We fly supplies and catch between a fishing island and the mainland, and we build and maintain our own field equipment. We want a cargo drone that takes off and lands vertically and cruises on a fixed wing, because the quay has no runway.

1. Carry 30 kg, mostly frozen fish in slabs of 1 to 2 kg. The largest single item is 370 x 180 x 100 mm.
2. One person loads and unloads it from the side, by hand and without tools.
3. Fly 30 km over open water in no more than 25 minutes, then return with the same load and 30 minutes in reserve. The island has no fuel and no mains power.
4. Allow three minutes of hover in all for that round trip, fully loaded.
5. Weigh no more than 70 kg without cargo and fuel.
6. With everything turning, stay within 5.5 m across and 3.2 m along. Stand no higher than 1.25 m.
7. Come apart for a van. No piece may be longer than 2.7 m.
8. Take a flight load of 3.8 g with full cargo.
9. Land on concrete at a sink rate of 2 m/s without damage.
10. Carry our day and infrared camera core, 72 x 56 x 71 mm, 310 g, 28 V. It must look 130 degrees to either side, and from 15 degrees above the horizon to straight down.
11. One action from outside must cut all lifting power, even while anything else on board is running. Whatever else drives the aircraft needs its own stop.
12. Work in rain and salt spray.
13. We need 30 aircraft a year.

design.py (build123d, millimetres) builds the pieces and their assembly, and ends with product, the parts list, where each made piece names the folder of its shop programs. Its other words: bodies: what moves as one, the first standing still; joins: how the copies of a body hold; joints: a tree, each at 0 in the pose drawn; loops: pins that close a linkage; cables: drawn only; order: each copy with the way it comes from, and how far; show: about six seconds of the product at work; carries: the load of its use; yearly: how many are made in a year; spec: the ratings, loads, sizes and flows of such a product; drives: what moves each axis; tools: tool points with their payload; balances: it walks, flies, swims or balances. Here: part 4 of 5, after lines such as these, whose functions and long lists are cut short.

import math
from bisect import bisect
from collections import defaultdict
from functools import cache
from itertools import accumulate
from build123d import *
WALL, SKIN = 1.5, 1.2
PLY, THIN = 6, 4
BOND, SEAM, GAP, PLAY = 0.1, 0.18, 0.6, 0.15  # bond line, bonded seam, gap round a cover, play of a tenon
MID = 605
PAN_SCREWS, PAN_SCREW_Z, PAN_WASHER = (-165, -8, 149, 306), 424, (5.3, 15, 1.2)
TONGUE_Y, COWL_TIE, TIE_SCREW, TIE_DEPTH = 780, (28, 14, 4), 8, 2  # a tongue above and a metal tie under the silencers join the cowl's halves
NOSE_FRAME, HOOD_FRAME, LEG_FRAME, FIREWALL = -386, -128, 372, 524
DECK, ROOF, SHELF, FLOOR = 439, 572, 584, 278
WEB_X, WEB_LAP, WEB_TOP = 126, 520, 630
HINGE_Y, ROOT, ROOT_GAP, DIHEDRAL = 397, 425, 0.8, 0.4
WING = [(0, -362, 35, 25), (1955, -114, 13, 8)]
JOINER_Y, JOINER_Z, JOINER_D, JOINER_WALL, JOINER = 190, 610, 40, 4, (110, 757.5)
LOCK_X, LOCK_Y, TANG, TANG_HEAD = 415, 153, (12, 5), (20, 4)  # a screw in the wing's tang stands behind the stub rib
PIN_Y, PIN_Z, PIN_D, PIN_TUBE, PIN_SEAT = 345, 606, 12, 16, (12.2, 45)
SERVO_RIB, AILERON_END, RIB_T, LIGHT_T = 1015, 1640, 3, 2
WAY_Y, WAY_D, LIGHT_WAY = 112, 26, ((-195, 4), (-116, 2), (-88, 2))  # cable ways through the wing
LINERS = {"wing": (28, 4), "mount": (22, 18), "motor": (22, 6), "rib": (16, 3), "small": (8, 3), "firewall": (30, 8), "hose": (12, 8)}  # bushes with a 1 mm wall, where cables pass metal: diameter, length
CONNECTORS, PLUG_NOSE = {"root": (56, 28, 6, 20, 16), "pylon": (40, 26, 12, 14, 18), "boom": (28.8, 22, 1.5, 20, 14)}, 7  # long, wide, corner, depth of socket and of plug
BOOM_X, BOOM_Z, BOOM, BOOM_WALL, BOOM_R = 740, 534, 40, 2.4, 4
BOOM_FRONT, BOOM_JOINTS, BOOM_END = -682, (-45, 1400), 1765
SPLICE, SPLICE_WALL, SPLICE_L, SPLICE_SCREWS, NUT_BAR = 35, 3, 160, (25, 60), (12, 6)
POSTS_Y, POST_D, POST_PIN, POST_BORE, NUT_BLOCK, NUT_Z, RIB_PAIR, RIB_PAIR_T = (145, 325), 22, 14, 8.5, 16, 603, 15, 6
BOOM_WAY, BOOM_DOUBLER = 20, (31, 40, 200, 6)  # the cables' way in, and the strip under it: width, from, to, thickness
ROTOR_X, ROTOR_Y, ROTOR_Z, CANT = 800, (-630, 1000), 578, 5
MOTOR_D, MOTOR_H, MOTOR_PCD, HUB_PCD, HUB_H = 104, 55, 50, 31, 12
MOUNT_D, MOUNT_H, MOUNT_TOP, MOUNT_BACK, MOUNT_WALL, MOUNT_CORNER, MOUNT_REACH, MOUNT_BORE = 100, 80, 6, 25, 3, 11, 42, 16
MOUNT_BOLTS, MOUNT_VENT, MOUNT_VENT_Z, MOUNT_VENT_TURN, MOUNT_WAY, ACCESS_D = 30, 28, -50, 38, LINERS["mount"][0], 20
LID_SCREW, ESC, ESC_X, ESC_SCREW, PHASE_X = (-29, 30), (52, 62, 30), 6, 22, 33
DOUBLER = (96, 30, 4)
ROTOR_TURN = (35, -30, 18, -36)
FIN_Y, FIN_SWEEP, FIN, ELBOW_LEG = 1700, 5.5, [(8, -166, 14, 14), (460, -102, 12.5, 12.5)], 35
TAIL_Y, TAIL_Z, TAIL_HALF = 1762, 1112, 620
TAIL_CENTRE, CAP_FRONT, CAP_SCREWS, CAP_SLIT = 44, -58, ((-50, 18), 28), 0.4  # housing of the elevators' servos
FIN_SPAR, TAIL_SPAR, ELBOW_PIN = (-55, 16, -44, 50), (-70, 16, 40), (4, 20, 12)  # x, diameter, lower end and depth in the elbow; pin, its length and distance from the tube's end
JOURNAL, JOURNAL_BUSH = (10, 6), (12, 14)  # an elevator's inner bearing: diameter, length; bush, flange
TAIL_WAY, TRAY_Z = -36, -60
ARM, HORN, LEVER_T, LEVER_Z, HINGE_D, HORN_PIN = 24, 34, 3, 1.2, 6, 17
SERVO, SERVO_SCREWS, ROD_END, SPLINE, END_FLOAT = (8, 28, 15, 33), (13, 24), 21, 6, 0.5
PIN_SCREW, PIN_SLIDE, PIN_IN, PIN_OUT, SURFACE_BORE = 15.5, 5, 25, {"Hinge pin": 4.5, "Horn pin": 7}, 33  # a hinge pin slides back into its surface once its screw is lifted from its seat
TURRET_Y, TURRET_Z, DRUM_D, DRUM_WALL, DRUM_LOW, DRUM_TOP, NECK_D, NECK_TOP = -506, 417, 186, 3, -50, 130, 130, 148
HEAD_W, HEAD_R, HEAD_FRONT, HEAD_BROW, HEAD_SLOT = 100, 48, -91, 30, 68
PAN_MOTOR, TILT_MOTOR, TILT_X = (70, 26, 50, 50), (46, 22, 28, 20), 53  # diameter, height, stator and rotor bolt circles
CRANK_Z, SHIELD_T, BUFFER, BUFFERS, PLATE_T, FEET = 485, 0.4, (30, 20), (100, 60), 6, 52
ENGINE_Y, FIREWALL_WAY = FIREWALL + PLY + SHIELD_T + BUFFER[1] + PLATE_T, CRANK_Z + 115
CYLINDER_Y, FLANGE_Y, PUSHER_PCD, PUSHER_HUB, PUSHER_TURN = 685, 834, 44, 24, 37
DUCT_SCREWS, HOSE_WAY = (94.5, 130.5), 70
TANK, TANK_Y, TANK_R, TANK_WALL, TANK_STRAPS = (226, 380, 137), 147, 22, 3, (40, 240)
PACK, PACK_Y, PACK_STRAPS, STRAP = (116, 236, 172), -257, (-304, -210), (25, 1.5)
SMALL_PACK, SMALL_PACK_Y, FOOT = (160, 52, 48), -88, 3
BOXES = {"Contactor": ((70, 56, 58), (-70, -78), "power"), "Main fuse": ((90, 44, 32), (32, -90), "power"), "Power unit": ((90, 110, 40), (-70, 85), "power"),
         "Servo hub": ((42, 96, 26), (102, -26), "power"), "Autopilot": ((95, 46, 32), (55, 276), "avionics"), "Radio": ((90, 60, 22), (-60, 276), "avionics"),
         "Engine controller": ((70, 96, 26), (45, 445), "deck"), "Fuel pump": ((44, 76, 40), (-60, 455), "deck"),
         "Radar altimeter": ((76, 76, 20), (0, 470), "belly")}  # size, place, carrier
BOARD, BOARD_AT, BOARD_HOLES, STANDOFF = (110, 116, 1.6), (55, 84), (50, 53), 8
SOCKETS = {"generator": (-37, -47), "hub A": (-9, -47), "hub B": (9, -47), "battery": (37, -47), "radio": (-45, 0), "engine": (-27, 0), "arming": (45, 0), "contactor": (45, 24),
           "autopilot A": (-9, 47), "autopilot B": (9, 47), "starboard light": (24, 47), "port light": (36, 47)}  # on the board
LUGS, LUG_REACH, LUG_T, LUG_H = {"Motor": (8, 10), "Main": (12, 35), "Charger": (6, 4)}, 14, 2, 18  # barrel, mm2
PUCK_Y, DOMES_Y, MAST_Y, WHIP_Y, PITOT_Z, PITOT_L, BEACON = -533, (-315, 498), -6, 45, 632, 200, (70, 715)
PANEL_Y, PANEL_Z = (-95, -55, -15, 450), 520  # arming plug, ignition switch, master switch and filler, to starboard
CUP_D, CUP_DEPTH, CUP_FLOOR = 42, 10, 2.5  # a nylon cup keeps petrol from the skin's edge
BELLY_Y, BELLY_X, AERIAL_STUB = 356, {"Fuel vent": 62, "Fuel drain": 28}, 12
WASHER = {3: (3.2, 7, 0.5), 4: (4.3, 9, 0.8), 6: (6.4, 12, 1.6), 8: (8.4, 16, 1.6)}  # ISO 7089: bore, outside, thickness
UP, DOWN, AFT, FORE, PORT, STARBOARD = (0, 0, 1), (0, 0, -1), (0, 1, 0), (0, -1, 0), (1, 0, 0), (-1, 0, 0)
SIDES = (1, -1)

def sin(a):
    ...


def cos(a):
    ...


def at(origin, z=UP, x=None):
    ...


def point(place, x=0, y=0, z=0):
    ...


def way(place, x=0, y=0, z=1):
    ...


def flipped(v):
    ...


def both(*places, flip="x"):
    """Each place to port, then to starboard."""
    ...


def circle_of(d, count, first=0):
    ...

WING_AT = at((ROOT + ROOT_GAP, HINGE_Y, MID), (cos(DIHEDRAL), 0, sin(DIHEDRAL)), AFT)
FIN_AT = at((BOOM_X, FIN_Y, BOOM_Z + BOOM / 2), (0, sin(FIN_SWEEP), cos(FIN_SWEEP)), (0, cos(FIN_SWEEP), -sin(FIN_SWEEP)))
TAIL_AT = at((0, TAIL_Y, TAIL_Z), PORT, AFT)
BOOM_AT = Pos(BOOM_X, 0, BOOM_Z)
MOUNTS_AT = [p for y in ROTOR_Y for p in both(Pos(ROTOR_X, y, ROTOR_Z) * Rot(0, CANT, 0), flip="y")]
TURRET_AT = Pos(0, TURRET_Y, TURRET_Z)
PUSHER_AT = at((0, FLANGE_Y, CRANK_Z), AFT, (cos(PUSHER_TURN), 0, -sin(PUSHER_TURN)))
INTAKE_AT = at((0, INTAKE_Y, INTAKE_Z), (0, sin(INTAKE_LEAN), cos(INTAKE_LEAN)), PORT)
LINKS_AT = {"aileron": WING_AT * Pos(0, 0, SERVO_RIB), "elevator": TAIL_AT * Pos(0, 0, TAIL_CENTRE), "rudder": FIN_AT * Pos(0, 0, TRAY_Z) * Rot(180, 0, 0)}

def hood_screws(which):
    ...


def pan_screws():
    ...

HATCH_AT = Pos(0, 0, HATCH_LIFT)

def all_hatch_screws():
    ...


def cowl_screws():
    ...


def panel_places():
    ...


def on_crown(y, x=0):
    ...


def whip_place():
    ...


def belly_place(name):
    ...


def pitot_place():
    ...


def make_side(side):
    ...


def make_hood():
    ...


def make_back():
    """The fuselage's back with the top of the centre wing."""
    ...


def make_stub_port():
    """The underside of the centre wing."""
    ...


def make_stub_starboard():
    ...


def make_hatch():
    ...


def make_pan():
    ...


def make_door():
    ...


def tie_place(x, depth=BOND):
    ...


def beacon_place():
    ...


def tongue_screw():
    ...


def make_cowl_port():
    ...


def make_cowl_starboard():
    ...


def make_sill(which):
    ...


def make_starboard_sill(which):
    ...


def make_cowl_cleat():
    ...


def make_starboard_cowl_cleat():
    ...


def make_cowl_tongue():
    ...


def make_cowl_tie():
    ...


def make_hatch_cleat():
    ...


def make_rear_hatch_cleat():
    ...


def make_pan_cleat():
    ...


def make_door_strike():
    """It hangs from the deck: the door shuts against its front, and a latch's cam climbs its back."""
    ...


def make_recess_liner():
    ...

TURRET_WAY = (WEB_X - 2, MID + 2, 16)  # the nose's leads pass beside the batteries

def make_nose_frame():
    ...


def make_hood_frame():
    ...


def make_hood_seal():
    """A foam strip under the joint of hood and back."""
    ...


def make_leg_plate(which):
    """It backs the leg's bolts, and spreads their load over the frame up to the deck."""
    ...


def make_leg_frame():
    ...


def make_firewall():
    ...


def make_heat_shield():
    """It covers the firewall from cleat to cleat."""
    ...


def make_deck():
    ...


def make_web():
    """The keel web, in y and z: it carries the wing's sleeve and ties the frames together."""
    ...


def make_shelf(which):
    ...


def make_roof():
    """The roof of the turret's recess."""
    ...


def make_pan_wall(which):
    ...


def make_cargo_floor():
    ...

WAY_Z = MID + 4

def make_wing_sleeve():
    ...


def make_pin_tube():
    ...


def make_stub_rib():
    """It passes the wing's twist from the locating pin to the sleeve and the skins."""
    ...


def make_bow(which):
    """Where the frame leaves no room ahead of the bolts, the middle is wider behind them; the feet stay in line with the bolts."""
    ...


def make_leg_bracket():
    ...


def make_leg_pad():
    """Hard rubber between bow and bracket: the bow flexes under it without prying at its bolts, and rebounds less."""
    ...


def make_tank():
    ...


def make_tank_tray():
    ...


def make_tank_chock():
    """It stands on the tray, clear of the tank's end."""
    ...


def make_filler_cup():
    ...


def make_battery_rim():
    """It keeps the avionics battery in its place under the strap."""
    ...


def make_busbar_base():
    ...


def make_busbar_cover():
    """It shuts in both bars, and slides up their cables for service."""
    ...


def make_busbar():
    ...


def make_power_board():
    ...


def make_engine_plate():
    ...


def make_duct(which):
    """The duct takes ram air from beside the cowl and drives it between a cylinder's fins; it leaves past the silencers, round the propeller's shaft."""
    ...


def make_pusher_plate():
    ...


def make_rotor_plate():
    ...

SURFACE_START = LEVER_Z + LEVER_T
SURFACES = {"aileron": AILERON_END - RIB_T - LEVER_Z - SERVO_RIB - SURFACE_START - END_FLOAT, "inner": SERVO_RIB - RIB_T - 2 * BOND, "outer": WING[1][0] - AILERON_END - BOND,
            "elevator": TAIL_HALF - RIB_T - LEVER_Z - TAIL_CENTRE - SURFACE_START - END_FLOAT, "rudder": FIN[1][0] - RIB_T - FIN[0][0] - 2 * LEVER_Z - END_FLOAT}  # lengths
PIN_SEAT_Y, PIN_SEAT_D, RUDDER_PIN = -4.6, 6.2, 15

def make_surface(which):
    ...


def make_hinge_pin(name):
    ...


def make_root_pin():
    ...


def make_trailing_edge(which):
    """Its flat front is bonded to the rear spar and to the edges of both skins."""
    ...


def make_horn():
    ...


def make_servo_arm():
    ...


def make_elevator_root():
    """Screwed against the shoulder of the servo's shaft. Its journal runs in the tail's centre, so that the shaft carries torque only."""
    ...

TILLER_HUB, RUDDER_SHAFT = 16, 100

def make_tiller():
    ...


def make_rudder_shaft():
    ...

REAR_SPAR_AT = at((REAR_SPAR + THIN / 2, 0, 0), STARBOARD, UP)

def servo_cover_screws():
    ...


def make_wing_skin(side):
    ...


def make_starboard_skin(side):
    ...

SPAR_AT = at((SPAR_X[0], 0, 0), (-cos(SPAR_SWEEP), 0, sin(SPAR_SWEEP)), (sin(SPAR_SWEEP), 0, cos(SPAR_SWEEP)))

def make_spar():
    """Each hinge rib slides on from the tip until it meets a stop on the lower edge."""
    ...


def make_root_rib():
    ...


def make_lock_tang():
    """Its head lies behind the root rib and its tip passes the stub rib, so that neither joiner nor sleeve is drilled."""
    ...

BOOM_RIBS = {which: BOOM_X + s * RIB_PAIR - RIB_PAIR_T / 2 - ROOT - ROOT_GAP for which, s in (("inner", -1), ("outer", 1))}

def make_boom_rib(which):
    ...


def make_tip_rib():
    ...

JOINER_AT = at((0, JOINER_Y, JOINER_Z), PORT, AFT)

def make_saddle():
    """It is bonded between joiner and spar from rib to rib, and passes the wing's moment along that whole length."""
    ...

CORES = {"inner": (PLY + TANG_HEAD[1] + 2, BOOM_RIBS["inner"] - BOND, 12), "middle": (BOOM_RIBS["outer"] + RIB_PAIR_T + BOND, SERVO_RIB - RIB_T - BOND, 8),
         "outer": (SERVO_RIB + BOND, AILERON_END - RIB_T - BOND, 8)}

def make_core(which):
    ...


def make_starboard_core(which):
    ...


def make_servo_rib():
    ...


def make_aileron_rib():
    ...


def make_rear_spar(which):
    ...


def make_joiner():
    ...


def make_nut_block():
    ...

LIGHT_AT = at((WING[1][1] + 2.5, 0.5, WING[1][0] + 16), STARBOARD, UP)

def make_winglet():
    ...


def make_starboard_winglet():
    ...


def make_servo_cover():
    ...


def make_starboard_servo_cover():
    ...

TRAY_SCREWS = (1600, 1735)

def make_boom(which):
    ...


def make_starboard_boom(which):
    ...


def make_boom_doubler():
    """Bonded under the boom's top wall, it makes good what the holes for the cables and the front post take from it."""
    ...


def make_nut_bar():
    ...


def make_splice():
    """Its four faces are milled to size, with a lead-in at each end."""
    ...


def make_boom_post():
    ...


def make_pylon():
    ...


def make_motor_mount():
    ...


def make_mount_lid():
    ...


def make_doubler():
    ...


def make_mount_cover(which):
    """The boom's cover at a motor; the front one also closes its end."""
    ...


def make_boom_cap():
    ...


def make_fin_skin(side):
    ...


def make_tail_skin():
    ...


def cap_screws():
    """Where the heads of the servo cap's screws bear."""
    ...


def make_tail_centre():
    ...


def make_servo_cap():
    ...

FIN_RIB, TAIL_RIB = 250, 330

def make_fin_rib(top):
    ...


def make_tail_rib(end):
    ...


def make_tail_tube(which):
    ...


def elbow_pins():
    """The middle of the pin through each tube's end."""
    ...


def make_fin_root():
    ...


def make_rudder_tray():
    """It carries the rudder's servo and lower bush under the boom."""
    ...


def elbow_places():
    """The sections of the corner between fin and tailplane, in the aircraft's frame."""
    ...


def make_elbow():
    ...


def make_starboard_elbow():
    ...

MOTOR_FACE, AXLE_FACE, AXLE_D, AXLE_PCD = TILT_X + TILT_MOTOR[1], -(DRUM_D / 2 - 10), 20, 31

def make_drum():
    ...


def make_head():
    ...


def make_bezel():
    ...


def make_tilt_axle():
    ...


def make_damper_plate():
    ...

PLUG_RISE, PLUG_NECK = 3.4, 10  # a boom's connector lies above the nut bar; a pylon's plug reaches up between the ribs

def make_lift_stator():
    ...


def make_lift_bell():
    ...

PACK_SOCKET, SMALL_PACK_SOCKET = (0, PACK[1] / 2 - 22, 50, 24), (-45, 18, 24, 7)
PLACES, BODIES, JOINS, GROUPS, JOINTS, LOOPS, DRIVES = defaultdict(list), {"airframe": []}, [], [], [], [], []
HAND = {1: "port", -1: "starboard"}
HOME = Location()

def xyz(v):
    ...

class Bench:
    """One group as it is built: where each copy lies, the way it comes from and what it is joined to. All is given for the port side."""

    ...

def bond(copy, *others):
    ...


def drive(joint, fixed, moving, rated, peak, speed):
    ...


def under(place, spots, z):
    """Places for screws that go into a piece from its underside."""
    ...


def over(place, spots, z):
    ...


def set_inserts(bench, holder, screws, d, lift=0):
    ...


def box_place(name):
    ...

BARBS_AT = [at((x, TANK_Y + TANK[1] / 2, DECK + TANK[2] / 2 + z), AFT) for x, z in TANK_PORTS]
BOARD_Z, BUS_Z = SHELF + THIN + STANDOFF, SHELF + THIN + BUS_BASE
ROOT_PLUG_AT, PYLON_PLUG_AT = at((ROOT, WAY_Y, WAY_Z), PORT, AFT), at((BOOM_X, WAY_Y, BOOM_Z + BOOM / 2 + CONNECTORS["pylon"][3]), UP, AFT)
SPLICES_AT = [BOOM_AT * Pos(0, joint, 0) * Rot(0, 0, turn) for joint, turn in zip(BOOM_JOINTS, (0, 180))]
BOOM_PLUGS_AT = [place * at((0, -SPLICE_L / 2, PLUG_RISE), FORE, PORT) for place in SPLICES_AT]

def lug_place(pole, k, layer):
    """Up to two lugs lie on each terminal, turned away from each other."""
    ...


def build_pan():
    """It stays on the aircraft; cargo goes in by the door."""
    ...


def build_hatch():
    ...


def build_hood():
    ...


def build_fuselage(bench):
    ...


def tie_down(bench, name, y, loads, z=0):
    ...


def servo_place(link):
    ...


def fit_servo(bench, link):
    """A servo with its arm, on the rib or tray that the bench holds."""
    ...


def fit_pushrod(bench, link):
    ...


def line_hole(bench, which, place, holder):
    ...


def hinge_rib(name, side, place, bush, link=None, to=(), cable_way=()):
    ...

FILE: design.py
def surface_ends(link):
    """The inner or lower end of a control surface and its other end, each with z pointing out of it."""
    start = FIN_AT * Pos(0, 0, FIN[0][0] + LEVER_Z) if link == "rudder" else LINKS_AT[link] * Pos(0, 0, SURFACE_START)
    return start * Rot(0, 180, 0), start * Pos(0, 0, SURFACES[link])


def surface_place(link):
    return surface_ends(link)[1] * Pos(0, 0, -SURFACES[link] / 2)


def build_surface(link, side):
    """An aileron with its horn, or an elevator with its root pin, and the dowel that turns either."""
    frame, bench, moving = LINKS_AT[link], Bench(link, side), {"body": f"{HAND[side]} {link}"}
    bonded = [bench.fit(link.capitalize(), surface_place(link), flip="z", **moving)]
    if link == "elevator":
        hinge_pin(bench, link, 0, "Root pin")
    else:
        bonded.append(bench.fit("Horn", frame * Pos(0, 0, LEVER_Z + LEVER_T / 2), way(frame, z=-1), 10, bonded, flip="z", **moving))
    bench.fit("Horn dowel", frame * Pos(HORN_PIN, 0, LEVER_Z), way(frame, z=-1), 20, bonded, **moving)
    return bench


def hinge_pin(bench, link, end, name="Hinge pin"):
    """Its screw's head sits in a seat; lifted from that, the screw draws the pin back along a slot and the surface comes off."""
    place, moving, face = surface_ends(link)[end], {"body": f"{HAND[bench.side]} {link}"}, bench.side if link == "rudder" else 1
    bench.fit(name, place, way(place), PIN_IN + 10, **moving)
    bench.fasten("Button screw M3x6", [place * at((0, face * PIN_SEAT_Y, -PIN_SCREW), (0, -face, 0))], **moving)


def build_wing(side):
    bench, tip, flat = Bench("wing", side), WING[1][0], {"flip": "z"}
    out, up, aft, along = way(WING_AT), way(WING_AT, 0, 1, 0), way(WING_AT, 1, 0, 0), way(WING_AT * SPAR_AT, 1, 0, 0)
    station = lambda z: WING_AT * Pos(0, 0, z)
    spar = bench.fit("Wing spar", WING_AT * SPAR_AT, **flat)
    ribs = [bench.fit("Root rib", station(PLY / 2), -along, 10, [spar], **flat)]
    bench.fit("Lock tang", Pos(LOCK_X, LOCK_Y, JOINER_Z), PORT, 30, ribs)
    bench.fit("Root plug", ROOT_PLUG_AT, STARBOARD, 25, ribs, flip="x")
    saddle = bench.fit("Spar saddle", JOINER_AT, UP, 50, [spar])  # the ribs stop on its ends
    ribs += [bench.fit(f"{which.capitalize()} boom rib", station(z + RIB_PAIR_T / 2), along, tip, [spar], **flat) for which, z in BOOM_RIBS.items()]
    for copy, z in zip(ribs[1:], BOOM_RIBS.values()):
        line_hole(bench, "wing", station(z + RIB_PAIR_T / 2) * Pos(WAY_Y - HINGE_Y, 3), copy)
    for y in POSTS_Y:
        bench.fit("Nut block", Pos(BOOM_X, y, NUT_Z + 5 - NUT_BLOCK / 2), PORT, 40, ribs[1:])
    bench.fit("Wing joiner", JOINER_AT, STARBOARD, 350, [*ribs, saddle], flip="x")
    bench.fit("Locating pin", at((ROOT - 38, PIN_Y, PIN_Z), PORT), STARBOARD, 20, ribs[:1])
    group, servo_rib = hinge_rib("Servo rib", side, station(SERVO_RIB - RIB_T / 2), LINKS_AT["aileron"], "aileron", [spar], ("rib", *LIGHT_WAY[0]))
    bench.take(group, along, tip - SERVO_RIB + 70)
    group, end_rib = hinge_rib("Aileron rib", side, station(AILERON_END - RIB_T / 2), station(AILERON_END - RIB_T) * Rot(180, 0, 0), to=[spar], cable_way=("small", *LIGHT_WAY[1]))
    bench.take(group, along, tip - AILERON_END + 30)
    tip_rib = bench.fit("Tip rib", station(tip - THIN / 2), along, 34, [spar], **flat)
    cores = [bench.fit(bench.handed(f"{which} core"), WING_AT, up, 70, [spar], **flat) for which in CORES]
    spars = [bench.fit(f"{which} rear spar", WING_AT * REAR_SPAR_AT, up, 30, held, **flat) for which, held in (("Inner", [*ribs, *cores[:2]]), ("Middle", [cores[2], servo_rib, end_rib]), ("Outer", [tip_rib]))]
    frame = [*ribs, servo_rib, end_rib, tip_rib, *spars, *cores]
    upper, group = bench.fit(bench.handed("upper skin"), WING_AT, up, 60, frame, **flat), Bench("lower skin", side)
    lower = group.fit(group.handed("lower skin"), WING_AT, to=[upper, *frame], **flat)
    group.fasten("Nut plate", [WING_AT * p * at((0, 0, -SKIN - BOND), DOWN) for p in servo_cover_screws()], 10, [lower])
    bench.take(group, -up, 60)
    bench.fit("Pylon plug", PYLON_PLUG_AT, DOWN, 20, ribs[1:], flip="x")
    bench.take(build_surface("aileron", side), aft, 60)
    hinge_pin(bench, "aileron", 0, "Horn pin")
    hinge_pin(bench, "aileron", 1)
    for which, z, held in (("Inner", BOND, [spars[0], servo_rib]), ("Outer", AILERON_END + BOND, [spars[2], end_rib])):
        bench.fit(f"{which} trailing edge", station(z), aft, 30, held)
    bench.fit(bench.handed("servo cover"), WING_AT, -up, 30, **flat)
    bench.fasten("Button screw M3x10", [WING_AT * p * Pos(0, 0, BOND + RIB_T) for p in servo_cover_screws()])
    fit_pushrod(bench, "aileron")
    winglet = bench.fit(bench.handed("winglet"), WING_AT, out, 30, [spar, tip_rib], **flat)
    bench.fasten(bench.handed("light"), [WING_AT * LIGHT_AT], 20, [winglet])
    return bench


ROTORS = [f"{end} {hand} rotor" for end in ("front", "rear") for hand in HAND.values()]
ROTOR_HANDS = (-1, 1, 1, -1)


def rotor_place(k):
    return MOUNTS_AT[k] * Rot(0, 0, ROTOR_TURN[k])


def build_lift_unit(k):
    bench, place = Bench(ROTORS[k].replace("rotor", "lift unit")), MOUNTS_AT[k]
    mount, inboard = bench.fit("Motor mount", place), at((BOOM_X + BOOM / 2 - BOOM_WALL - DOUBLER[2] + LINERS["mount"][1] / 2, ROTOR_Y[k // 2], BOOM_Z), STARBOARD)
    line_hole(bench, "mount", both(inboard)[k % 2], mount)  # it is also the mount's pilot in the boom
    line_hole(bench, "motor", place * Pos(PHASE_X, 0, -MOUNT_TOP / 2), mount)
    motor = [bench.lay("Lift stator", place), bench.lay("Lift rotor", rotor_place(k), body=ROTORS[k])]
    bench.put(motor, way(place), 20)
    bench.fasten("Cap screw M6x14", under(place, circle_of(MOTOR_PCD, 4, 45), -MOUNT_TOP))
    lid, floor = Bench(f"{bench.name} lid"), place * Pos(0, 0, -MOUNT_H)
    lid.fit("Mount lid", floor * Pos(0, 0, -LIGHT_T / 2))
    lid.fit("Speed controller", floor * Pos(ESC_X, 0, 0), way(place), 10)
    lid.fasten("Button screw M4x8", under(floor, [(ESC_X, s * ESC_SCREW) for s in SIDES], -LIGHT_T))
    bench.take(lid, way(place, z=-1), 40)
    bench.fasten("Button screw M4x10", under(floor, [(LID_SCREW[0], s * LID_SCREW[1]) for s in SIDES], -LIGHT_T))
    bench.hinge(ROTORS[k], "airframe", place)
    drive(ROTORS[k], *motor, 14, 25, 33000)
    return bench


def build_boom(which, side):
    bench, k = Bench(f"{which} boom", side), 2 * (which == "main") + (side < 0)
    y, inner = ROTOR_Y[k // 2], BOOM_X + BOOM / 2 - BOOM_WALL
    boom = bench.fit(bench.handed(f"{which} boom"), BOOM_AT, flip="x")
    bench.fit("Doubler", at((inner - DOUBLER[2] / 2, y, BOOM_Z), PORT, AFT), *((FORE, 110) if which == "front" else (AFT, 460)), [boom])
    bench.take(build_lift_unit(k), PORT, 20)
    bench.fasten("Cap screw M8x16", [at((inner - DOUBLER[2], y + s * MOUNT_BOLTS, BOOM_Z), STARBOARD) for s in SIDES], 45)
    bench.fit("Front mount cover" if which == "front" else "Rear mount cover", BOOM_AT * Pos(0, y, 0), STARBOARD, 50, [boom], flip="z")
    if which == "front":
        bench.fit("Boom plug", BOOM_PLUGS_AT[0], AFT, 100, [boom], flip="x")
    else:
        strip = bench.fit("Boom doubler", BOOM_AT * Pos(0, 0, BOOM / 2 - BOOM_WALL - BOND - BOOM_DOUBLER[3] / 2), FORE, 260, [boom], flip="x")
        for k, (place, comes) in enumerate(zip(SPLICES_AT, (FORE, AFT))):
            group = Bench(f"splice {k + 1}", side)
            splice = group.fit("Boom splice", place, to=[boom], flip="x")
            group.fit("Nut bar", place * Pos(0, 0, SPLICE_WALL - SPLICE / 2), comes, 70, [splice], flip="x")
            group.fit("Boom socket", BOOM_PLUGS_AT[k], comes, 25, [splice], flip="x")
            group.put([shim := group.lay("Splice shim", place, flip="x")], in_place="wound")
            bond(shim, splice)
            bench.take(group, comes, 90)
        bench.fit("Pylon socket", PYLON_PLUG_AT, UP, 15, [boom, strip], flip="x")
        bench.fasten("Boom post", [Pos(BOOM_X, y, BOOM_Z + BOOM / 2) for y in POSTS_Y], 45)
        bench.fit("Pylon", Pos(BOOM_X, 0, 0), UP, 50, [boom], flip="x")
    return bench


def build_fin(side):
    bench, top, up, flat = Bench("fin", side), FIN[1][0], way(FIN_AT), {"flip": "y"}
    station, moving, frame = lambda z, x=0: FIN_AT * Pos(x, 0, z), {"body": f"{HAND[side]} rudder"}, LINKS_AT["rudder"]
    boom = bench.fit("Tail boom", BOOM_AT, flip="x")
    bench.fit("Boom plug", BOOM_PLUGS_AT[1], FORE, 100, [boom], flip="x")
    bench.fasten("Rivet nut", under(BOOM_AT, [(0, y) for y in TRAY_SCREWS], -BOOM / 2), 12, [boom], "crimp")  # its neck is folded behind the wall with a pulling tool
    line_hole(bench, "small", station(((TAIL_WAY + 6) * sin(FIN_SWEEP) - BOOM_WALL / 2) / cos(FIN_SWEEP), TAIL_WAY + 6), boom)
    spar = bench.fit("Fin tube", station(0, FIN_SPAR[0]), up, 60, [boom])
    ribs = [bench.fit("Fin root", FIN_AT, up, top + 50, [boom, spar]), bench.fit("Fin rib", station(FIN_RIB + THIN / 2), up, top - FIN_RIB + 20, [spar])]
    bench.fasten("Hinge bush", [station(FIN[0][0])], 6, ribs[:1], "press")
    group, top_rib = hinge_rib("Fin top rib", side, station(top - RIB_T / 2), station(top - RIB_T) * Rot(180, 0, 0), to=[spar], cable_way=("small", TAIL_WAY + 6, 0))
    bench.take(group, up, 30)
    ribs += [top_rib, bench.fit("Fin rear spar", FIN_AT * REAR_SPAR_AT, PORT, 30, ribs)]
    rudder = bench.fit("Rudder", surface_place("rudder"), way(FIN_AT, 1, 0, 0), 60, **moving)
    hinge_pin(bench, "rudder", 1)
    tray = Bench("rudder tray", side)
    tray.fasten("Hinge bush", [frame * Pos(0, 0, -RIB_T)], 6, [tray.fit("Rudder tray", FIN_AT)], "press")
    fit_servo(tray, "rudder")
    bench.take(tray, DOWN, 45)
    bench.fasten("Button screw M4x16", under(BOOM_AT, [(0, y) for y in TRAY_SCREWS], -BOOM / 2 - 5))
    shaft = bench.fit("Rudder shaft", frame * Pos(0, 0, SURFACE_START), -up, RUDDER_SHAFT + 2, **moving)
    bench.fasten("Spring pin 2x12", [station(FIN[0][0] + LEVER_Z + RUDDER_PIN) * at((0, -6, 0), FORE)], to=[rudder, shaft], by="press", **moving)
    tiller = bench.fit("Tiller", frame * Pos(0, 0, LEVER_Z), -up, 10, flip="z", **moving)
    bench.fasten("Spring pin 2x16", [frame * at((TILLER_HUB / 2, 0, LEVER_Z), PORT, UP)], TILLER_HUB + 2, [tiller, shaft], "press", **moving)
    fit_pushrod(bench, "rudder")
    skins = []
    for face in SIDES:
        name = "Right fin skin" if face * side > 0 else "Left fin skin"
        skins.append(bench.fit(name, FIN_AT, way(FIN_AT, 0, face, 0), 30, ribs))
    bond(*skins)
    bench.fasten("Boom cap", [at((BOOM_X, BOOM_END, BOOM_Z), AFT, PORT)], 12, [boom])
    return bench, [spar, top_rib]


def fit_elevator(bench):
    """It goes up into the tailplane with its servo, and comes out the same way once the cap is off and its outer pin drawn back."""
    name, frame = f"{HAND[bench.side]} elevator", LINKS_AT["elevator"]
    hub, seat = Bench("elevator drive", bench.side), frame * Pos(0, 0, SURFACE_START - JOURNAL[1])
    root = hub.fit("Elevator root", frame * Pos(0, 0, LEVER_Z + LEVER_T / 2), body=name)
    hub.fit("Journal bush", frame, way(frame, z=-1), 10)
    servo = [hub.lay("Servo case", servo_place("elevator")), hub.lay("Servo output", servo_place("elevator"), body=name)]
    hub.put(servo, way(frame, z=-1), 10)
    JOINS.append([root, servo[1], "press"])
    hub.fasten("Washer M3", [seat], 10, body=name)
    hub.fasten("Button screw M3x8", [seat * Pos(0, 0, WASHER[3][2])], 16, body=name)  # it draws the root home on the shaft, and is tightened to 1 N m
    group = build_surface("elevator", bench.side)
    group.take(hub, way(frame, z=-1), 10)  # root pin and dowel go in greased
    bench.take(group, DOWN, 30)
    hinge_pin(bench, "elevator", 1)
    bench.hinge(name, "airframe", frame, [-25, 25])
    drive(name, *servo, 2.8, 4, 350)

def build_tail():
    bench, ends = Bench("tail"), {}
    station = lambda z: TAIL_AT * Pos(0, 0, z)
    centre = bench.fit("Tail centre", TAIL_AT)
    bench.fasten("Insert M3x6", [TAIL_AT * p * Pos(0, 0, -4 - CAP_SLIT / 2) for p in cap_screws()], to=[centre], by="press")  # melted in
    spar = bench.fit("Tail tube", TAIL_AT * Pos(TAIL_SPAR[0], 0, 0), PORT, TAIL_HALF + 110, [centre])
    halves = [Bench("tail", side) for side in SIDES]
    for half in halves:
        half.steps = bench.steps
        plain = half.fit("Tail rib", station(TAIL_RIB), PORT, TAIL_HALF - TAIL_RIB + 50, [spar], flip="z")
        group, ends[half.side] = hinge_rib("Tail end rib", half.side, station(TAIL_HALF - RIB_T / 2), station(TAIL_HALF - RIB_T) * Rot(180, 0, 0), to=[spar], cable_way=("small", TAIL_WAY, 0))
        half.take(group, PORT, 50)
        held = [centre, plain, ends[half.side], half.fit("Tail rear spar", TAIL_AT * REAR_SPAR_AT, UP, 30, [plain], flip="z")]
        bond(*(half.fit("Tail skin", station((TAIL_CENTRE + TAIL_HALF) / 2) * Rot(turn, 0, 0), comes, 40, held, flip="z") for turn, comes in ((0, UP), (180, DOWN))))
        fit_elevator(half)
    bench.fit("Servo cap", TAIL_AT, DOWN, 20)  # its screws draw it onto both servos and both bushes
    bench.fasten("Cap screw M3x10", [TAIL_AT * p for p in cap_screws()], 20)
    for half in halves:
        elbow = half.fit(half.handed("elbow"), HOME, PORT, 50, [spar, ends[half.side]], flip="x")
        group, top = build_fin(half.side)
        half.take(group, way(FIN_AT, z=-1), FIN_SPAR[3] + 10)
        bond(elbow, *top)
        for place, held in zip(elbow_pins(), (spar, top[0])):
            half.fasten("Spring pin 4x20", [place * Pos(0, 0, ELBOW_PIN[1] / 2)], 26, [elbow, held], "press")
    return bench


def splice_screws(joint, toward):
    return under(BOOM_AT, [(0, joint + toward * y) for y in SPLICE_SCREWS], -BOOM / 2)


def build_aircraft():
    bench = Bench("aircraft")
    engine = build_fuselage(bench)
    halves = [Bench("aircraft", side) for side in SIDES]
    for half in halves:
        half.steps = bench.steps
        half.take(build_wing(half.side), PORT, 330)
        half.fasten("Cap screw M5x8", [Pos(LOCK_X, LOCK_Y, JOINER_Z + TANG[1] / 2)], 45)
        half.take(build_boom("main", half.side), DOWN, 40)
        half.fasten("Cap screw M8x100", under(BOOM_AT, [(0, y) for y in POSTS_Y], -BOOM / 2))
        half.take(build_boom("front", half.side), FORE, 90)
        half.fasten("Button screw M5x12", splice_screws(BOOM_JOINTS[0], -1))
    bench.take(build_tail(), AFT, 90)
    for half in halves:
        half.fasten("Button screw M5x12", splice_screws(BOOM_JOINTS[1], 1))
    group = Bench("starboard cowl")
    cowl = group.fit("Starboard cowl")
    set_inserts(group, group.fit("Cowl tongue", HOME, DOWN, 30, [cowl]), [tongue_screw()], 4)
    group.fit("Cowl tie", tie_place(0, TIE_DEPTH + COWL_TIE[2] / 2), UP, 20)
    group.fasten("Button screw M4x6", [tie_place(-TIE_SCREW)])
    bench.take(group, STARBOARD, 200)
    cowl = bench.fit("Port cowl", HOME, PORT, 150)
    bench.fasten("Button screw M4x10", [*both(*cowl_screws()), tongue_screw()])
    bench.fasten("Button screw M4x6", [tie_place(TIE_SCREW)])
    bench.fasten("Beacon", [beacon_place()], 10, [cowl])
    bench.fasten("Air filter", [INTAKE_AT], 20, [engine], "clamp")
    pack = bench.lay("Avionics battery", Pos(0, SMALL_PACK_Y, DECK + THIN))
    bench.put([pack], path=[[0, 0, 32], [0, PACK_Y - SMALL_PACK_Y, 0], [0, 0, 300]])  # down the battery bay and through the hood frame
    tie_down(bench, "Short strap", SMALL_PACK_Y, [pack])
    packs = [bench.fit("Lift battery", Pos(s * (PACK[0] / 2 + 0.5), PACK_Y, DECK + THIN), UP, 300) for s in SIDES]
    for y in PACK_STRAPS:
        tie_down(bench, "Battery strap", y, packs)
    bench.take(build_hood(), UP, 60)
    bench.fasten("Button screw M4x10", both(*hood_screws("front"), *hood_screws("rear")))
    bench.take(build_hatch(), UP, 20)
    bench.fasten("Button screw M4x12", all_hatch_screws())
    bench.take(build_pan(), DOWN, 40)
    bench.fasten("Button screw M5x12", [p * Pos(0, 0, PAN_WASHER[2]) for p in pan_screws()])
    hubs = [("Pusher propeller", "Pusher plate", PUSHER_AT, PUSHER_HUB, circle_of(PUSHER_PCD, 6), 35, "pusher")]
    hubs += [("Anticlockwise propeller" if hand > 0 else "Clockwise propeller", "Rotor plate", rotor_place(k) * Pos(0, 0, MOTOR_H), HUB_H, circle_of(HUB_PCD, 4), 25, ROTORS[k])
             for k, hand in enumerate(ROTOR_HANDS)]
    for name, plate, place, high, spots, length, body in hubs:
        bench.fit(name, place, way(place), 20, body=body)
        bench.fit(plate, place * Pos(0, 0, high + RIB_T / 2), way(place), 10, body=body)
        bench.fasten(f"Cap screw M5x{length}", over(place, spots, high + RIB_T), body=body)
    return GROUPS + bench.steps


ORDER = build_aircraft()


# ---------------------------------------------------------------- harness
# Wings and booms plug in as they are slid on. The leads to hood, hatch and cargo pan have slack, and come off at their units' sockets

def cable(d, colour, *points, body="airframe", sheath="rubber"):
    """A cable or hose along straight runs with rounded corners."""
    spots = [Vector(p) for p in points]
    through = [(spots[0], spots[1] - spots[0])]
    for before, corner, after in zip(spots, spots[1:], spots[2:]):
        back = min(3 * d + 2, 0.48 * (corner - before).length, 0.48 * (after - corner).length)
        through += [(corner + (before - corner).normalized() * back, corner - before), (corner + (after - corner).normalized() * back, after - corner)]
    through.append((spots[-1], spots[-1] - spots[-2]))
    return {"d": d, "finish": f"{colour} {sheath}", "through": [[body, xyz(p), xyz(along.normalized())] for p, along in through]}


def socket(name, x=0, y=0, out=22):
    """Where a lead leaves a box's socket, and a point above it."""
    return [point(box_place(name), x, y, BOXES[name][0][2] + z) for z in (0, out)]


def header(name, out=45):
    return [Vector(BOARD_AT) + Vector(*SOCKETS[name], BOARD_Z + BOARD[2] + z) for z in (0, out)]


def terminal(pole, k, layer):
    return [point(lug_place(pole, k, layer), LUG_REACH, 0, LUG_H + z) for z in (0, 34)]


def to_side(side, points):
    return [flipped(p) if side < 0 else Vector(p) for p in points]


# Each lead's lane in the bundle, along the aircraft and upward (outward in the pylon)
LANES = {"front plus": (-3.2, 3.2), "front minus": (-3.2, -3.2), "front signal": (-7.4, 0), "rear plus": (3.2, 3.2), "rear minus": (3.2, -3.2), "rear signal": (7.4, 0),
         "rudder": (0, 7.4), "elevator": (0, -7.4), "aileron": (6.5, 7.5), "light": (-6.5, 7.5)}


def back_of(place, which, plug, u, v):
    """Where a lead leaves the back of a plug or socket."""
    return point(place, u, v, CONNECTORS[which][4] if plug else -CONNECTORS[which][3])


def to_root(lane):
    y, z = LANES[lane]
    return [*((x, WAY_Y + y, height + z) for x, height in ((WEB_X + 10, 640), (250, MID + 8), (ROOT - 70, WAY_Z))), back_of(ROOT_PLUG_AT, "root", False, y, z)]


def from_root(lane):
    y, z = LANES[lane]
    return [back_of(ROOT_PLUG_AT, "root", True, y, z), point(WING_AT, WAY_Y - HINGE_Y + y, 3 + z, BOOM_RIBS["inner"] - 20)]


def into_boom(lane, side, source, height):
    """Three leads: to the wing's root, from there to the pylon, and from that to the boom's axis."""
    y, z = LANES[lane]
    neck, inlet = back_of(PYLON_PLUG_AT, "pylon", True, y, -z) + Vector(0, 0, PLUG_NECK), Vector(BOOM_X + z, WAY_Y + y, BOOM_Z + BOOM / 2 - BOOM_WALL - BOOM_DOUBLER[3] - 0.5)
    return [[*source, *to_side(side, to_root(lane))], to_side(side, [*from_root(lane), (neck.X, neck.Y, WAY_Z + 6 + z), neck]), to_side(side, [inlet, (inlet.X, inlet.Y, BOOM_Z + height)])]


def across_splice(k, side, runs, u, v):
    """The last lead ends at the splice's socket, and a new one begins at the plug."""
    runs[-1] += to_side(side, [point(BOOM_PLUGS_AT[k], u, v, -SPLICE_L), back_of(BOOM_PLUGS_AT[k], "boom", False, u, v)])
    runs.append(to_side(side, [back_of(BOOM_PLUGS_AT[k], "boom", True, u, v), point(BOOM_PLUGS_AT[k], u, v, 24)]))


def lift_cables():
    for k, place in enumerate(MOUNTS_AT):
        side, end, y, top = 1 - 2 * (k % 2), ("front", "rear")[k // 2], ROTOR_Y[k // 2], ESC[2] - MOUNT_H
        feeds = [("plus", 6, "red", terminal(0, 2 * (side > 0), k // 2), 3.2, 3.2), ("minus", 6, "black", terminal(1, 2 * (side > 0), k // 2), -3.2, -3.2),
                 ("signal", 3, "grey", [*socket("Autopilot", -6 * k, -4, 40), (40 * side, 150, 660)], 5, -5)]
        for lane, d, colour, source, x, z in feeds:
            runs = into_boom(f"{end} {lane}", side, source, z)
            if end == "front":
                across_splice(0, side, runs, x, z)
            else:
                runs[-1] += to_side(side, [(BOOM_X + 12.5, y_post, BOOM_Z + (z if d > 3 else -9)) for y_post in (POSTS_Y[0] - 8, POSTS_Y[1] + 20)])
            runs[-1] += [*to_side(side, [(BOOM_X - 4, y + (90 if end == "front" else -90), BOOM_Z + z), (BOOM_X - 4, y + x, BOOM_Z + z), (BOOM_X + 46, y + x, BOOM_Z + z + 4)]), point(place, ESC_X - 8, x, top)]
            yield from (cable(d, colour, *run, sheath="silicone") for run in runs)
        for d, (u, v) in zip((6, 6, 6, 3), circle_of(9, 4, 45)):  # three phases and the Hall lead
            yield cable(d, "black", *(point(place, x + u, v, z) for x, z in ((ESC_X + 6, top), (ESC_X + 6, top + 12), (PHASE_X, -16), (PHASE_X, 5))), sheath="silicone")


def servo_cables():
    for side in SIDES:
        outlet = lambda k: socket("Servo hub", 5 * side, 6 * k, 26)
        outboard = lambda y, z: [point(WING_AT, x + y, 3 + z, along) for x, along in ((WAY_Y - HINGE_Y, CORES["middle"][0] + 10), (LIGHT_WAY[0][0] - 8, 950))]
        for lane, d, source in (("aileron", 4, outlet(0)), ("light", 2.5, header(f"{HAND[side]} light"))):
            yield cable(d, "grey", *source, *to_side(side, to_root(lane)))
        yield cable(4, "grey", *to_side(side, [*from_root("aileron"), *outboard(4, 3), point(servo_place("aileron"), SERVO[1], 0, -20)]))
        yield cable(2.5, "grey", *to_side(side, [*from_root("light"), *outboard(-2, 3), *(point(WING_AT, *p) for p in (
            (*LIGHT_WAY[0], SERVO_RIB + 5), (*LIGHT_WAY[1], AILERON_END), (*LIGHT_WAY[2], WING[1][0] - 20), (*LIGHT_WAY[2], WING[1][0] + 16))), point(WING_AT * LIGHT_AT, z=-14)]))
        ends = {"rudder": [point(servo_place("rudder"), SERVO[1], 0, -20)],
                "elevator": [*((BOOM_X - 12, FIN_Y - ahead, BOOM_Z + 2.5) for ahead in (180, 45)), *(point(FIN_AT, TAIL_WAY + 6, 0, z) for z in (-18, FIN[1][0] + ELBOW_LEG)),
                             *(point(p, TAIL_WAY + 4) for p in elbow_places()[4:-1:2]), *(point(TAIL_AT, TAIL_WAY, 0, z) for z in (TAIL_HALF + 10, 18)), point(servo_place("elevator"), SERVO[1], 0, -28)]}
        for k, (link, end) in zip(SIDES, ends.items()):
            runs = into_boom(link, side, outlet(k), -2.5 * k)
            runs[-1] += to_side(side, [(BOOM_X - 12.5, y, BOOM_Z - 2.5 * k) for y in (POSTS_Y[0] - 8, ROTOR_Y[1] + 90)])
            across_splice(1, side, runs, 6, -2.5 * k)
            runs[-1] += to_side(side, end)
            yield from (cable(4, "grey", *run) for run in runs)


def inside(place, depth):
    return [point(place, z=-depth), point(place, z=-depth - 14)]


def fuselage_cables():
    lid, pack_y = DECK + THIN + PACK[2] + 12, PACK_Y + PACK_SOCKET[1]
    pack = lambda x: [(x, pack_y, lid), (x, pack_y, lid + 36)]
    small_pack = [(SMALL_PACK_SOCKET[0], SMALL_PACK_Y + SMALL_PACK_SOCKET[1], DECK + THIN + SMALL_PACK[2] + z) for z in (12, 45)]
    forward = lambda x, z=660: [(x, 235, z), (x, HOOD_FRAME, z), (x, NOSE_FRAME - 10, z)]
    sideways = lambda z: [(80, NOSE_FRAME - 70, 620), *((TURRET_WAY[0], y, TURRET_WAY[1] + z) for y in (NOSE_FRAME - 25, HOOD_FRAME + 30)), (100, 0, 660), (60, 235, 660)]
    firewall = lambda x, z: [(x, FIREWALL - 40, FIREWALL_WAY + z), (x, FIREWALL + 45, FIREWALL_WAY + z)]
    hatchway = lambda x: [(x, 405, DECK - 50), (x, 405, 640), (x, 330, 645)]
    plug, switch, master, filler = (inside(p, 22 + depth) for p, depth in zip(panel_places(), (0, 0, 0, CUP_DEPTH)))
    hot = {"sheath": "silicone"}
    yield cable(10, "red", *pack(72), (47, -92, 663), socket("Main fuse", 15)[0], **hot)
    yield cable(10, "red", *socket("Main fuse", -15, 0, 52), (-60, -78, 676), socket("Contactor", 10)[0], **hot)
    yield cable(10, "red", *socket("Contactor", -10, 0, 30), *terminal(0, 1, 0)[::-1], **hot)
    yield cable(10, "black", *pack(45), *pack(-45)[::-1], **hot)
    yield cable(10, "black", *pack(-72), (-25, -110, 652), *terminal(1, 1, 0)[::-1], **hot)
    yield cable(4, "red", *socket("Main fuse", 0, 0, 60), (-40, 20, 675), *socket("Power unit", 0, -12, 36)[::-1], **hot)  # from the 40 A branch, ahead of the contactor
    yield cable(4, "black", *socket("Power unit", 8, -12), *terminal(1, 1, 1)[::-1], **hot)
    for side in SIDES:  # cell voltages and temperatures
        yield cable(3, "grey", *pack(58.5 * side), (-20 + 8 * side, -100, 674), *socket("Power unit", -14 + 3 * side, -12, 44)[::-1])
    yield cable(3, "grey", *socket("Power unit", 4, 12, 40), (-10, 235, 668), *socket("Autopilot", -8, 0, 36)[::-1])
    for k, feed in zip(SIDES, "AB"):
        yield cable(6, "black", *header(f"hub {feed}", 50), *socket("Servo hub", 5 * k, 12, 36)[::-1])
        yield cable(3, "black", *header(f"autopilot {feed}", 60), (60 + 8 * k, 235, 660), *socket("Autopilot", 18, 4 * k)[::-1])
    yield cable(4, "grey", *socket("Autopilot", 21, 0, 44), (95, 150, 668), *socket("Servo hub", 0, -12, 44)[::-1])
    yield cable(5, "black", *socket("Power unit", 16, 0), *header("generator")[::-1])
    yield cable(5, "black", *small_pack, (-141, -70, 530), (-141, -35, 520), master[0])
    yield cable(5, "black", master[0], (-141, PANEL_Y[2], 545), (-150, -5, 615), (-105, 15, 650), *header("battery")[::-1])
    yield cable(4, "black", *header("radio", 66), (-30, 235, 664), *socket("Radio", -18, 0, 40)[::-1])
    yield cable(4, "black", *header("engine", 72), (30, 235, 674), (35, 400, 645), *socket("Engine controller", -10, 10, 110)[::-1])
    yield cable(3, "grey", *header("contactor", 70), (-70, -60, 668), socket("Contactor", 0, 6)[0])
    yield cable(3, "grey", *header("arming", 60), (-112, -20, 640), (-150, -60, 615), (-145, PANEL_Y[0], 560), plug[0])
    yield cable(4, "grey", *socket("Autopilot", -20, 4), *socket("Radio", 18, 0, 32)[::-1])
    yield cable(3, "black", *socket("Radio", 0, 0, 60), (-20, 60, 680), *inside(HATCH_AT * on_crown(MAST_Y), 11)[::-1])
    yield cable(3, "black", *inside(whip_place(), 11), (-40, 100, FLOOR - 12), (-60, 310, FLOOR - 10), (-60, 310, 398), (-30, 325, 398), (-30, 345, 398), (-30, 360, 378), (-30, 392, 378),
                *hatchway(-56), *socket("Radio", -10, 0)[::-1])
    yield cable(3, "grey", *socket("Radar altimeter"), *hatchway(-63), *socket("Autopilot", -12, 4)[::-1])
    yield cable(3, "grey", *socket("Engine controller", 0, -10, 170), (45, 340, 655), *socket("Autopilot", -4, 4, 30)[::-1])
    yield cable(3, "grey", switch[0], (-145, PANEL_Y[1], 560), (-150, -20, 615), (-110, 30, 655), (-85, 190, 655), (15, 400, 640), *socket("Engine controller", -10, 0, 100)[::-1])
    yield cable(3, "grey", *socket("Engine controller", -14, -8, 40), *socket("Fuel pump", 8, 0, 26)[::-1])
    yield cable(7, "black", *socket("Engine controller", 0, 10, 60), *firewall(-7, 0), (-20, 640, 575), (-20, 640, CRANK_Z + 46), **hot)
    yield cable(8, "black", *socket("Power unit", -10, 10, 36), (-40, 190, 668), (0, 380, 660), *firewall(3, -6), (3, 585, CRANK_Z + 62), **hot)
    yield cable(2.5, "grey", *socket("Autopilot", 18, 4, 36), *firewall(-4, 9), (60, 620, 635), *inside(beacon_place(), 0)[::-1], **hot)
    for y in (PUCK_Y, DOMES_Y[0]):
        yield cable(3, "black", *inside(on_crown(y), AERIAL_STUB), *forward(y / 50, 670)[:0:-1][y > NOSE_FRAME:], (20, 235, 670), *socket("Autopilot", 4, y / 100)[::-1])
    yield cable(3, "black", *inside(HATCH_AT * on_crown(DOMES_Y[1]), AERIAL_STUB), (20, 380, 668), *socket("Autopilot", 4, 4, 40)[::-1])
    yield cable(4, "white", *inside(pitot_place(), 30), *forward(8)[::-1], *socket("Autopilot", 10, -4)[::-1], **hot)
    yield cable(3, "grey", (0, -612, ROOF), (0, -612, 608), (16, -560, 615), *sideways(-3), *socket("Autopilot", 10, 4, 30)[::-1])
    neck = TURRET_Z + NECK_TOP
    yield cable(4, "grey", (1.4, TURRET_Y, neck + PAN_MOTOR[1] - 4), (1.4, TURRET_Y, 630), *sideways(2), *socket("Radio", 8, 0)[::-1])
    yield cable(4, "grey", *(point(TURRET_AT, x, 0, z) for x, z in ((1.4, NECK_TOP + 4), (1.4, 105), (80, 75), (80, 1.4), (MOTOR_FACE - 3, 1.4))), body="turret pan")
    yield cable(4, "grey", *(point(TURRET_AT, x, y, 1.4) for x, y in ((TILT_X + 3, 0), (15, 0), (15, HEAD_FRONT + 68))), body="turret tilt")

    # Fuel hoses, with clips that are not drawn, simplified. Inside the tank a weighted pick-up lies on the floor and the vent rises to the roof
    feed, fill, vent = ([point(p, z=z) for z in (25, 60)] for p in BARBS_AT)
    floor, petrol = DECK, {"sheath": "rubber FKM"}
    for barb, z in ((BARBS_AT[0], floor + TANK_WALL + 5), (BARBS_AT[2], floor + TANK[2] - TANK_WALL - 5)):
        yield cable(7, "yellow", point(barb, z=-16), point(barb, z=-50), (barb.position.X, TANK_Y, z), **petrol)
    yield cable(9, "yellow", *feed, (-25, 420, 515), *socket("Fuel pump", 0, -7, 32)[::-1], **petrol)
    yield cable(7, "yellow", *socket("Fuel pump", 0, 7, 60), *firewall(HOSE_WAY, 0), (55, 600, 590), point(INTAKE_AT, 48, 18, -100), **petrol)
    yield cable(9, "yellow", fill[0], fill[0] + Vector(0, 22, 0), (-100, PANEL_Y[3] - 12, 530), filler[0], **petrol)
    yield cable(2.5, "green", filler[0], (-105, PANEL_Y[3] + 12, 535), *firewall(6, 7), (20, 600, CRANK_Z + 59), **hot)  # it bonds the filler to the engine against static
    to_belly = lambda name, x: [(x, BELLY_Y, 560), (x, BELLY_Y, 380), *inside(belly_place(name), 22)[::-1]]
    yield cable(9, "yellow", *vent, (55, 430, 615), (100, 410, 615), *to_belly("Fuel vent", 100), **petrol)
    yield cable(7, "yellow", *socket("Fuel pump", -7, 0, 90), *to_belly("Fuel drain", -100), **petrol)


def power_cables():
    return [*lift_cables(), *servo_cables(), *fuselage_cables()]


if __name__ == "__main__":
    assembly = Compound(children=[
        *[place * make_side(1) for place in PLACES["Port side"]],  # Port side
        *[place * make_side(-1) for place in PLACES["Starboard side"]],  # Starboard side
        *[place * make_hood() for place in PLACES["Hood"]],  # Hood
        *[place * make_back() for place in PLACES["Back"]],  # Back
        *[place * make_hatch() for place in PLACES["Hatch"]],  # Hatch
        *[place * make_stub_port() for place in PLACES["Port stub"]],  # Port stub
        *[place * make_stub_starboard() for place in PLACES["Starboard stub"]],  # Starboard stub
        *[place * make_pan() for place in PLACES["Cargo pan"]],  # Cargo pan
        *[place * make_door() for place in PLACES["Cargo door"]],  # Cargo door
        *[place * make_door_strike() for place in PLACES["Door strike"]],  # Door strike
        *[place * make_cowl_port() for place in PLACES["Port cowl"]],  # Port cowl
        *[place * make_cowl_starboard() for place in PLACES["Starboard cowl"]],  # Starboard cowl
        *[place * make_sill("front") for place in PLACES["Port front sill"]],  # Port front sill
        *[place * make_sill("rear") for place in PLACES["Port rear sill"]],  # Port rear sill
        *[place * make_starboard_sill("front") for place in PLACES["Starboard front sill"]],  # Starboard front sill
        *[place * make_starboard_sill("rear") for place in PLACES["Starboard rear sill"]],  # Starboard rear sill
        *[place * make_cowl_cleat() for place in PLACES["Port cowl cleat"]],  # Port cowl cleat
        *[place * make_starboard_cowl_cleat() for place in PLACES["Starboard cowl cleat"]],  # Starboard cowl cleat
        *[place * make_cowl_tongue() for place in PLACES["Cowl tongue"]],  # Cowl tongue
        *[place * make_cowl_tie() for place in PLACES["Cowl tie"]],  # Cowl tie
        *[place * make_hatch_cleat() for place in PLACES["Hatch cleat"]],  # Hatch cleat
        *[place * make_rear_hatch_cleat() for place in PLACES["Rear hatch cleat"]],  # Rear hatch cleat
        *[place * make_pan_cleat() for place in PLACES["Pan cleat"]],  # Pan cleat
        *[place * make_recess_liner() for place in PLACES["Recess liner"]],  # Recess liner
        *[place * make_deck() for place in PLACES["Deck"]],  # Deck
        *[place * make_web() for place in PLACES["Web"]],  # Web
        *[place * make_nose_frame() for place in PLACES["Nose frame"]],  # Nose frame
        *[place * make_hood_frame() for place in PLACES["Hood frame"]],  # Hood frame
        *[place * make_hood_seal() for place in PLACES["Hood seal"]],  # Hood seal
        *[place * make_leg_frame() for place in PLACES["Leg frame"]],  # Leg frame
        *[place * make_firewall() for place in PLACES["Firewall"]],  # Firewall
        *[place * make_heat_shield() for place in PLACES["Heat shield"]],  # Heat shield
        *[place * make_roof() for place in PLACES["Turret roof"]],  # Turret roof
        *[place * make_shelf("power") for place in PLACES["Power shelf"]],  # Power shelf
        *[place * make_shelf("avionics") for place in PLACES["Avionics shelf"]],  # Avionics shelf
        *[place * make_cargo_floor() for place in PLACES["Cargo floor"]],  # Cargo floor
        *[place * make_pan_wall(0) for place in PLACES["Front pan wall"]],  # Front pan wall
        *[place * make_pan_wall(1) for place in PLACES["Rear pan wall"]],  # Rear pan wall
        *[place * make_wing_sleeve() for place in PLACES["Wing sleeve"]],  # Wing sleeve
        *[place * make_pin_tube() for place in PLACES["Pin tube"]],  # Pin tube
        *[place * make_stub_rib() for place in PLACES["Stub rib"]],  # Stub rib
        *[place * make_bow("front") for place in PLACES["Front bow"]],  # Front bow
        *[place * make_bow("rear") for place in PLACES["Rear bow"]],  # Rear bow
        *[place * make_leg_bracket() for place in PLACES["Leg bracket"]],  # Leg bracket
        *[place * make_leg_pad() for place in PLACES["Leg pad"]],  # Leg pad
        *[place * make_leg_plate("front") for place in PLACES["Front leg plate"]],  # Front leg plate
        *[place * make_leg_plate("rear") for place in PLACES["Rear leg plate"]],  # Rear leg plate
        *[place * make_tank() for place in PLACES["Fuel tank"]],  # Fuel tank
        *[place * make_tank_chock() for place in PLACES["Tank chock"]],  # Tank chock
        *[place * make_tank_tray() for place in PLACES["Tank tray"]],  # Tank tray
        *[place * make_filler_cup() for place in PLACES["Filler cup"]],  # Filler cup
        *[place * make_battery_rim() for place in PLACES["Battery rim"]],  # Battery rim
        *[place * make_busbar_base() for place in PLACES["Busbar base"]],  # Busbar base
        *[place * make_busbar_cover() for place in PLACES["Busbar cover"]],  # Busbar cover
        *[place * make_busbar() for place in PLACES["Busbar"]],  # Busbar
        *[place * make_power_board() for place in PLACES["Power board"]],  # Power board
        *[place * make_engine_plate() for place in PLACES["Engine plate"]],  # Engine plate
        *[place * make_duct("scoop") for place in PLACES["Cooling scoop"]],  # Cooling scoop
        *[place * make_duct("baffle") for place in PLACES["Cooling baffle"]],  # Cooling baffle
        *[place * make_pusher_plate() for place in PLACES["Pusher plate"]],  # Pusher plate
        *[place * make_rotor_plate() for place in PLACES["Rotor plate"]],  # Rotor plate
        *[place * make_wing_skin(1) for place in PLACES["Port upper skin"]],  # Port upper skin
        *[place * make_wing_skin(-1) for place in PLACES["Port lower skin"]],  # Port lower skin
        *[place * make_starboard_skin(1) for place in PLACES["Starboard upper skin"]],  # Starboard upper skin
        *[place * make_starboard_skin(-1) for place in PLACES["Starboard lower skin"]],  # Starboard lower skin
        *[place * make_spar() for place in PLACES["Wing spar"]],  # Wing spar
        *[place * make_root_rib() for place in PLACES["Root rib"]],  # Root rib
        *[place * make_boom_rib("inner") for place in PLACES["Inner boom rib"]],  # Inner boom rib
        *[place * make_boom_rib("outer") for place in PLACES["Outer boom rib"]],  # Outer boom rib
        *[place * make_tip_rib() for place in PLACES["Tip rib"]],  # Tip rib
        *[place * make_saddle() for place in PLACES["Spar saddle"]],  # Spar saddle
        *[place * make_lock_tang() for place in PLACES["Lock tang"]],  # Lock tang
        *[place * make_core("inner") for place in PLACES["Port inner core"]],  # Port inner core
        *[place * make_core("middle") for place in PLACES["Port middle core"]],  # Port middle core
        *[place * make_core("outer") for place in PLACES["Port outer core"]],  # Port outer core
        *[place * make_starboard_core("inner") for place in PLACES["Starboard inner core"]],  # Starboard inner core
        *[place * make_starboard_core("middle") for place in PLACES["Starboard middle core"]],  # Starboard middle core
        *[place * make_starboard_core("outer") for place in PLACES["Starboard outer core"]],  # Starboard outer core
        *[place * make_servo_rib() for place in PLACES["Servo rib"]],  # Servo rib
        *[place * make_aileron_rib() for place in PLACES["Aileron rib"]],  # Aileron rib
        *[place * make_rear_spar("inner") for place in PLACES["Inner rear spar"]],  # Inner rear spar
        *[place * make_rear_spar("middle") for place in PLACES["Middle rear spar"]],  # Middle rear spar
        *[place * make_rear_spar("outer") for place in PLACES["Outer rear spar"]],  # Outer rear spar
        *[place * make_joiner() for place in PLACES["Wing joiner"]],  # Wing joiner
        *[place * make_nut_block() for place in PLACES["Nut block"]],  # Nut block
        *[place * make_winglet() for place in PLACES["Port winglet"]],  # Port winglet
        *[place * make_starboard_winglet() for place in PLACES["Starboard winglet"]],  # Starboard winglet
        *[place * make_servo_cover() for place in PLACES["Port servo cover"]],  # Port servo cover
        *[place * make_starboard_servo_cover() for place in PLACES["Starboard servo cover"]],  # Starboard servo cover
        *[place * make_surface("aileron") for place in PLACES["Aileron"]],  # Aileron
        *[place * make_trailing_edge("inner") for place in PLACES["Inner trailing edge"]],  # Inner trailing edge
        *[place * make_trailing_edge("outer") for place in PLACES["Outer trailing edge"]],  # Outer trailing edge
        *[place * make_surface("elevator") for place in PLACES["Elevator"]],  # Elevator
        *[place * make_surface("rudder") for place in PLACES["Rudder"]],  # Rudder
        *[place * make_horn() for place in PLACES["Horn"]],  # Horn
        *[place * make_servo_arm() for place in PLACES["Servo arm"]],  # Servo arm
        *[place * make_tiller() for place in PLACES["Tiller"]],  # Tiller
        *[place * make_rudder_shaft() for place in PLACES["Rudder shaft"]],  # Rudder shaft

        *[place * make_hinge_pin("Hinge pin") for place in PLACES["Hinge pin"]],  # Hinge pin
        *[place * make_hinge_pin("Horn pin") for place in PLACES["Horn pin"]],  # Horn pin
        *[place * make_root_pin() for place in PLACES["Root pin"]],  # Root pin
        *[place * make_elevator_root() for place in PLACES["Elevator root"]],  # Elevator root
        *[place * make_boom("front") for place in PLACES["Port front boom"]],  # Port front boom
        *[place * make_boom("main") for place in PLACES["Port main boom"]],  # Port main boom
        *[place * make_starboard_boom("front") for place in PLACES["Starboard front boom"]],  # Starboard front boom
        *[place * make_starboard_boom("main") for place in PLACES["Starboard main boom"]],  # Starboard main boom
        *[place * make_boom("tail") for place in PLACES["Tail boom"]],  # Tail boom
        *[place * make_splice() for place in PLACES["Boom splice"]],  # Boom splice
        *[place * make_nut_bar() for place in PLACES["Nut bar"]],  # Nut bar
        *[place * make_boom_doubler() for place in PLACES["Boom doubler"]],  # Boom doubler
        *[place * make_boom_post() for place in PLACES["Boom post"]],  # Boom post
        *[place * make_pylon() for place in PLACES["Pylon"]],  # Pylon
        *[place * make_boom_cap() for place in PLACES["Boom cap"]],  # Boom cap
        *[place * make_motor_mount() for place in PLACES["Motor mount"]],  # Motor mount
        *[place * make_mount_lid() for place in PLACES["Mount lid"]],  # Mount lid
        *[place * make_doubler() for place in PLACES["Doubler"]],  # Doubler
        *[place * make_mount_cover("front") for place in PLACES["Front mount cover"]],  # Front mount cover
        *[place * make_mount_cover("rear") for place in PLACES["Rear mount cover"]],  # Rear mount cover
        *[place * make_fin_skin(1) for place in PLACES["Right fin skin"]],  # Right fin skin
        *[place * make_fin_skin(-1) for place in PLACES["Left fin skin"]],  # Left fin skin
        *[place * make_tail_skin() for place in PLACES["Tail skin"]],  # Tail skin
        *[place * make_tail_centre() for place in PLACES["Tail centre"]],  # Tail centre
        *[place * make_servo_cap() for place in PLACES["Servo cap"]],  # Servo cap
        *[place * make_tail_tube("fin") for place in PLACES["Fin tube"]],  # Fin tube
        *[place * make_tail_tube("tail") for place in PLACES["Tail tube"]],  # Tail tube
        *[place * make_fin_root() for place in PLACES["Fin root"]],  # Fin root
        *[place * make_fin_rib(False) for place in PLACES["Fin rib"]],  # Fin rib
        *[place * make_fin_rib(True) for place in PLACES["Fin top rib"]],  # Fin top rib
        *[place * make_rear_spar("fin") for place in PLACES["Fin rear spar"]],  # Fin rear spar
        *[place * make_rudder_tray() for place in PLACES["Rudder tray"]],  # Rudder tray
        *[place * make_tail_rib(False) for place in PLACES["Tail rib"]],  # Tail rib
        *[place * make_tail_rib(True) for place in PLACES["Tail end rib"]],  # Tail end rib
        *[place * make_rear_spar("tail") for place in PLACES["Tail rear spar"]],  # Tail rear spar
        *[place * make_elbow() for place in PLACES["Port elbow"]],  # Port elbow
        *[place * make_starboard_elbow() for place in PLACES["Starboard elbow"]],  # Starboard elbow
        *[place * make_drum() for place in PLACES["Turret drum"]],  # Turret drum
        *[place * make_head() for place in PLACES["Turret head"]],  # Turret head
        *[place * make_bezel() for place in PLACES["Bezel"]],  # Bezel
        *[place * make_tilt_axle() for place in PLACES["Tilt axle"]],  # Tilt axle
        *[place * make_damper_plate() for place in PLACES["Damper plate"]],  # Damper plate
        *[place * make_lift_stator() for place in PLACES["Lift stator"]],  # Lift stator
        *[place * make_lift_bell() for place in PLACES["Lift rotor"]],  # Lift rotor
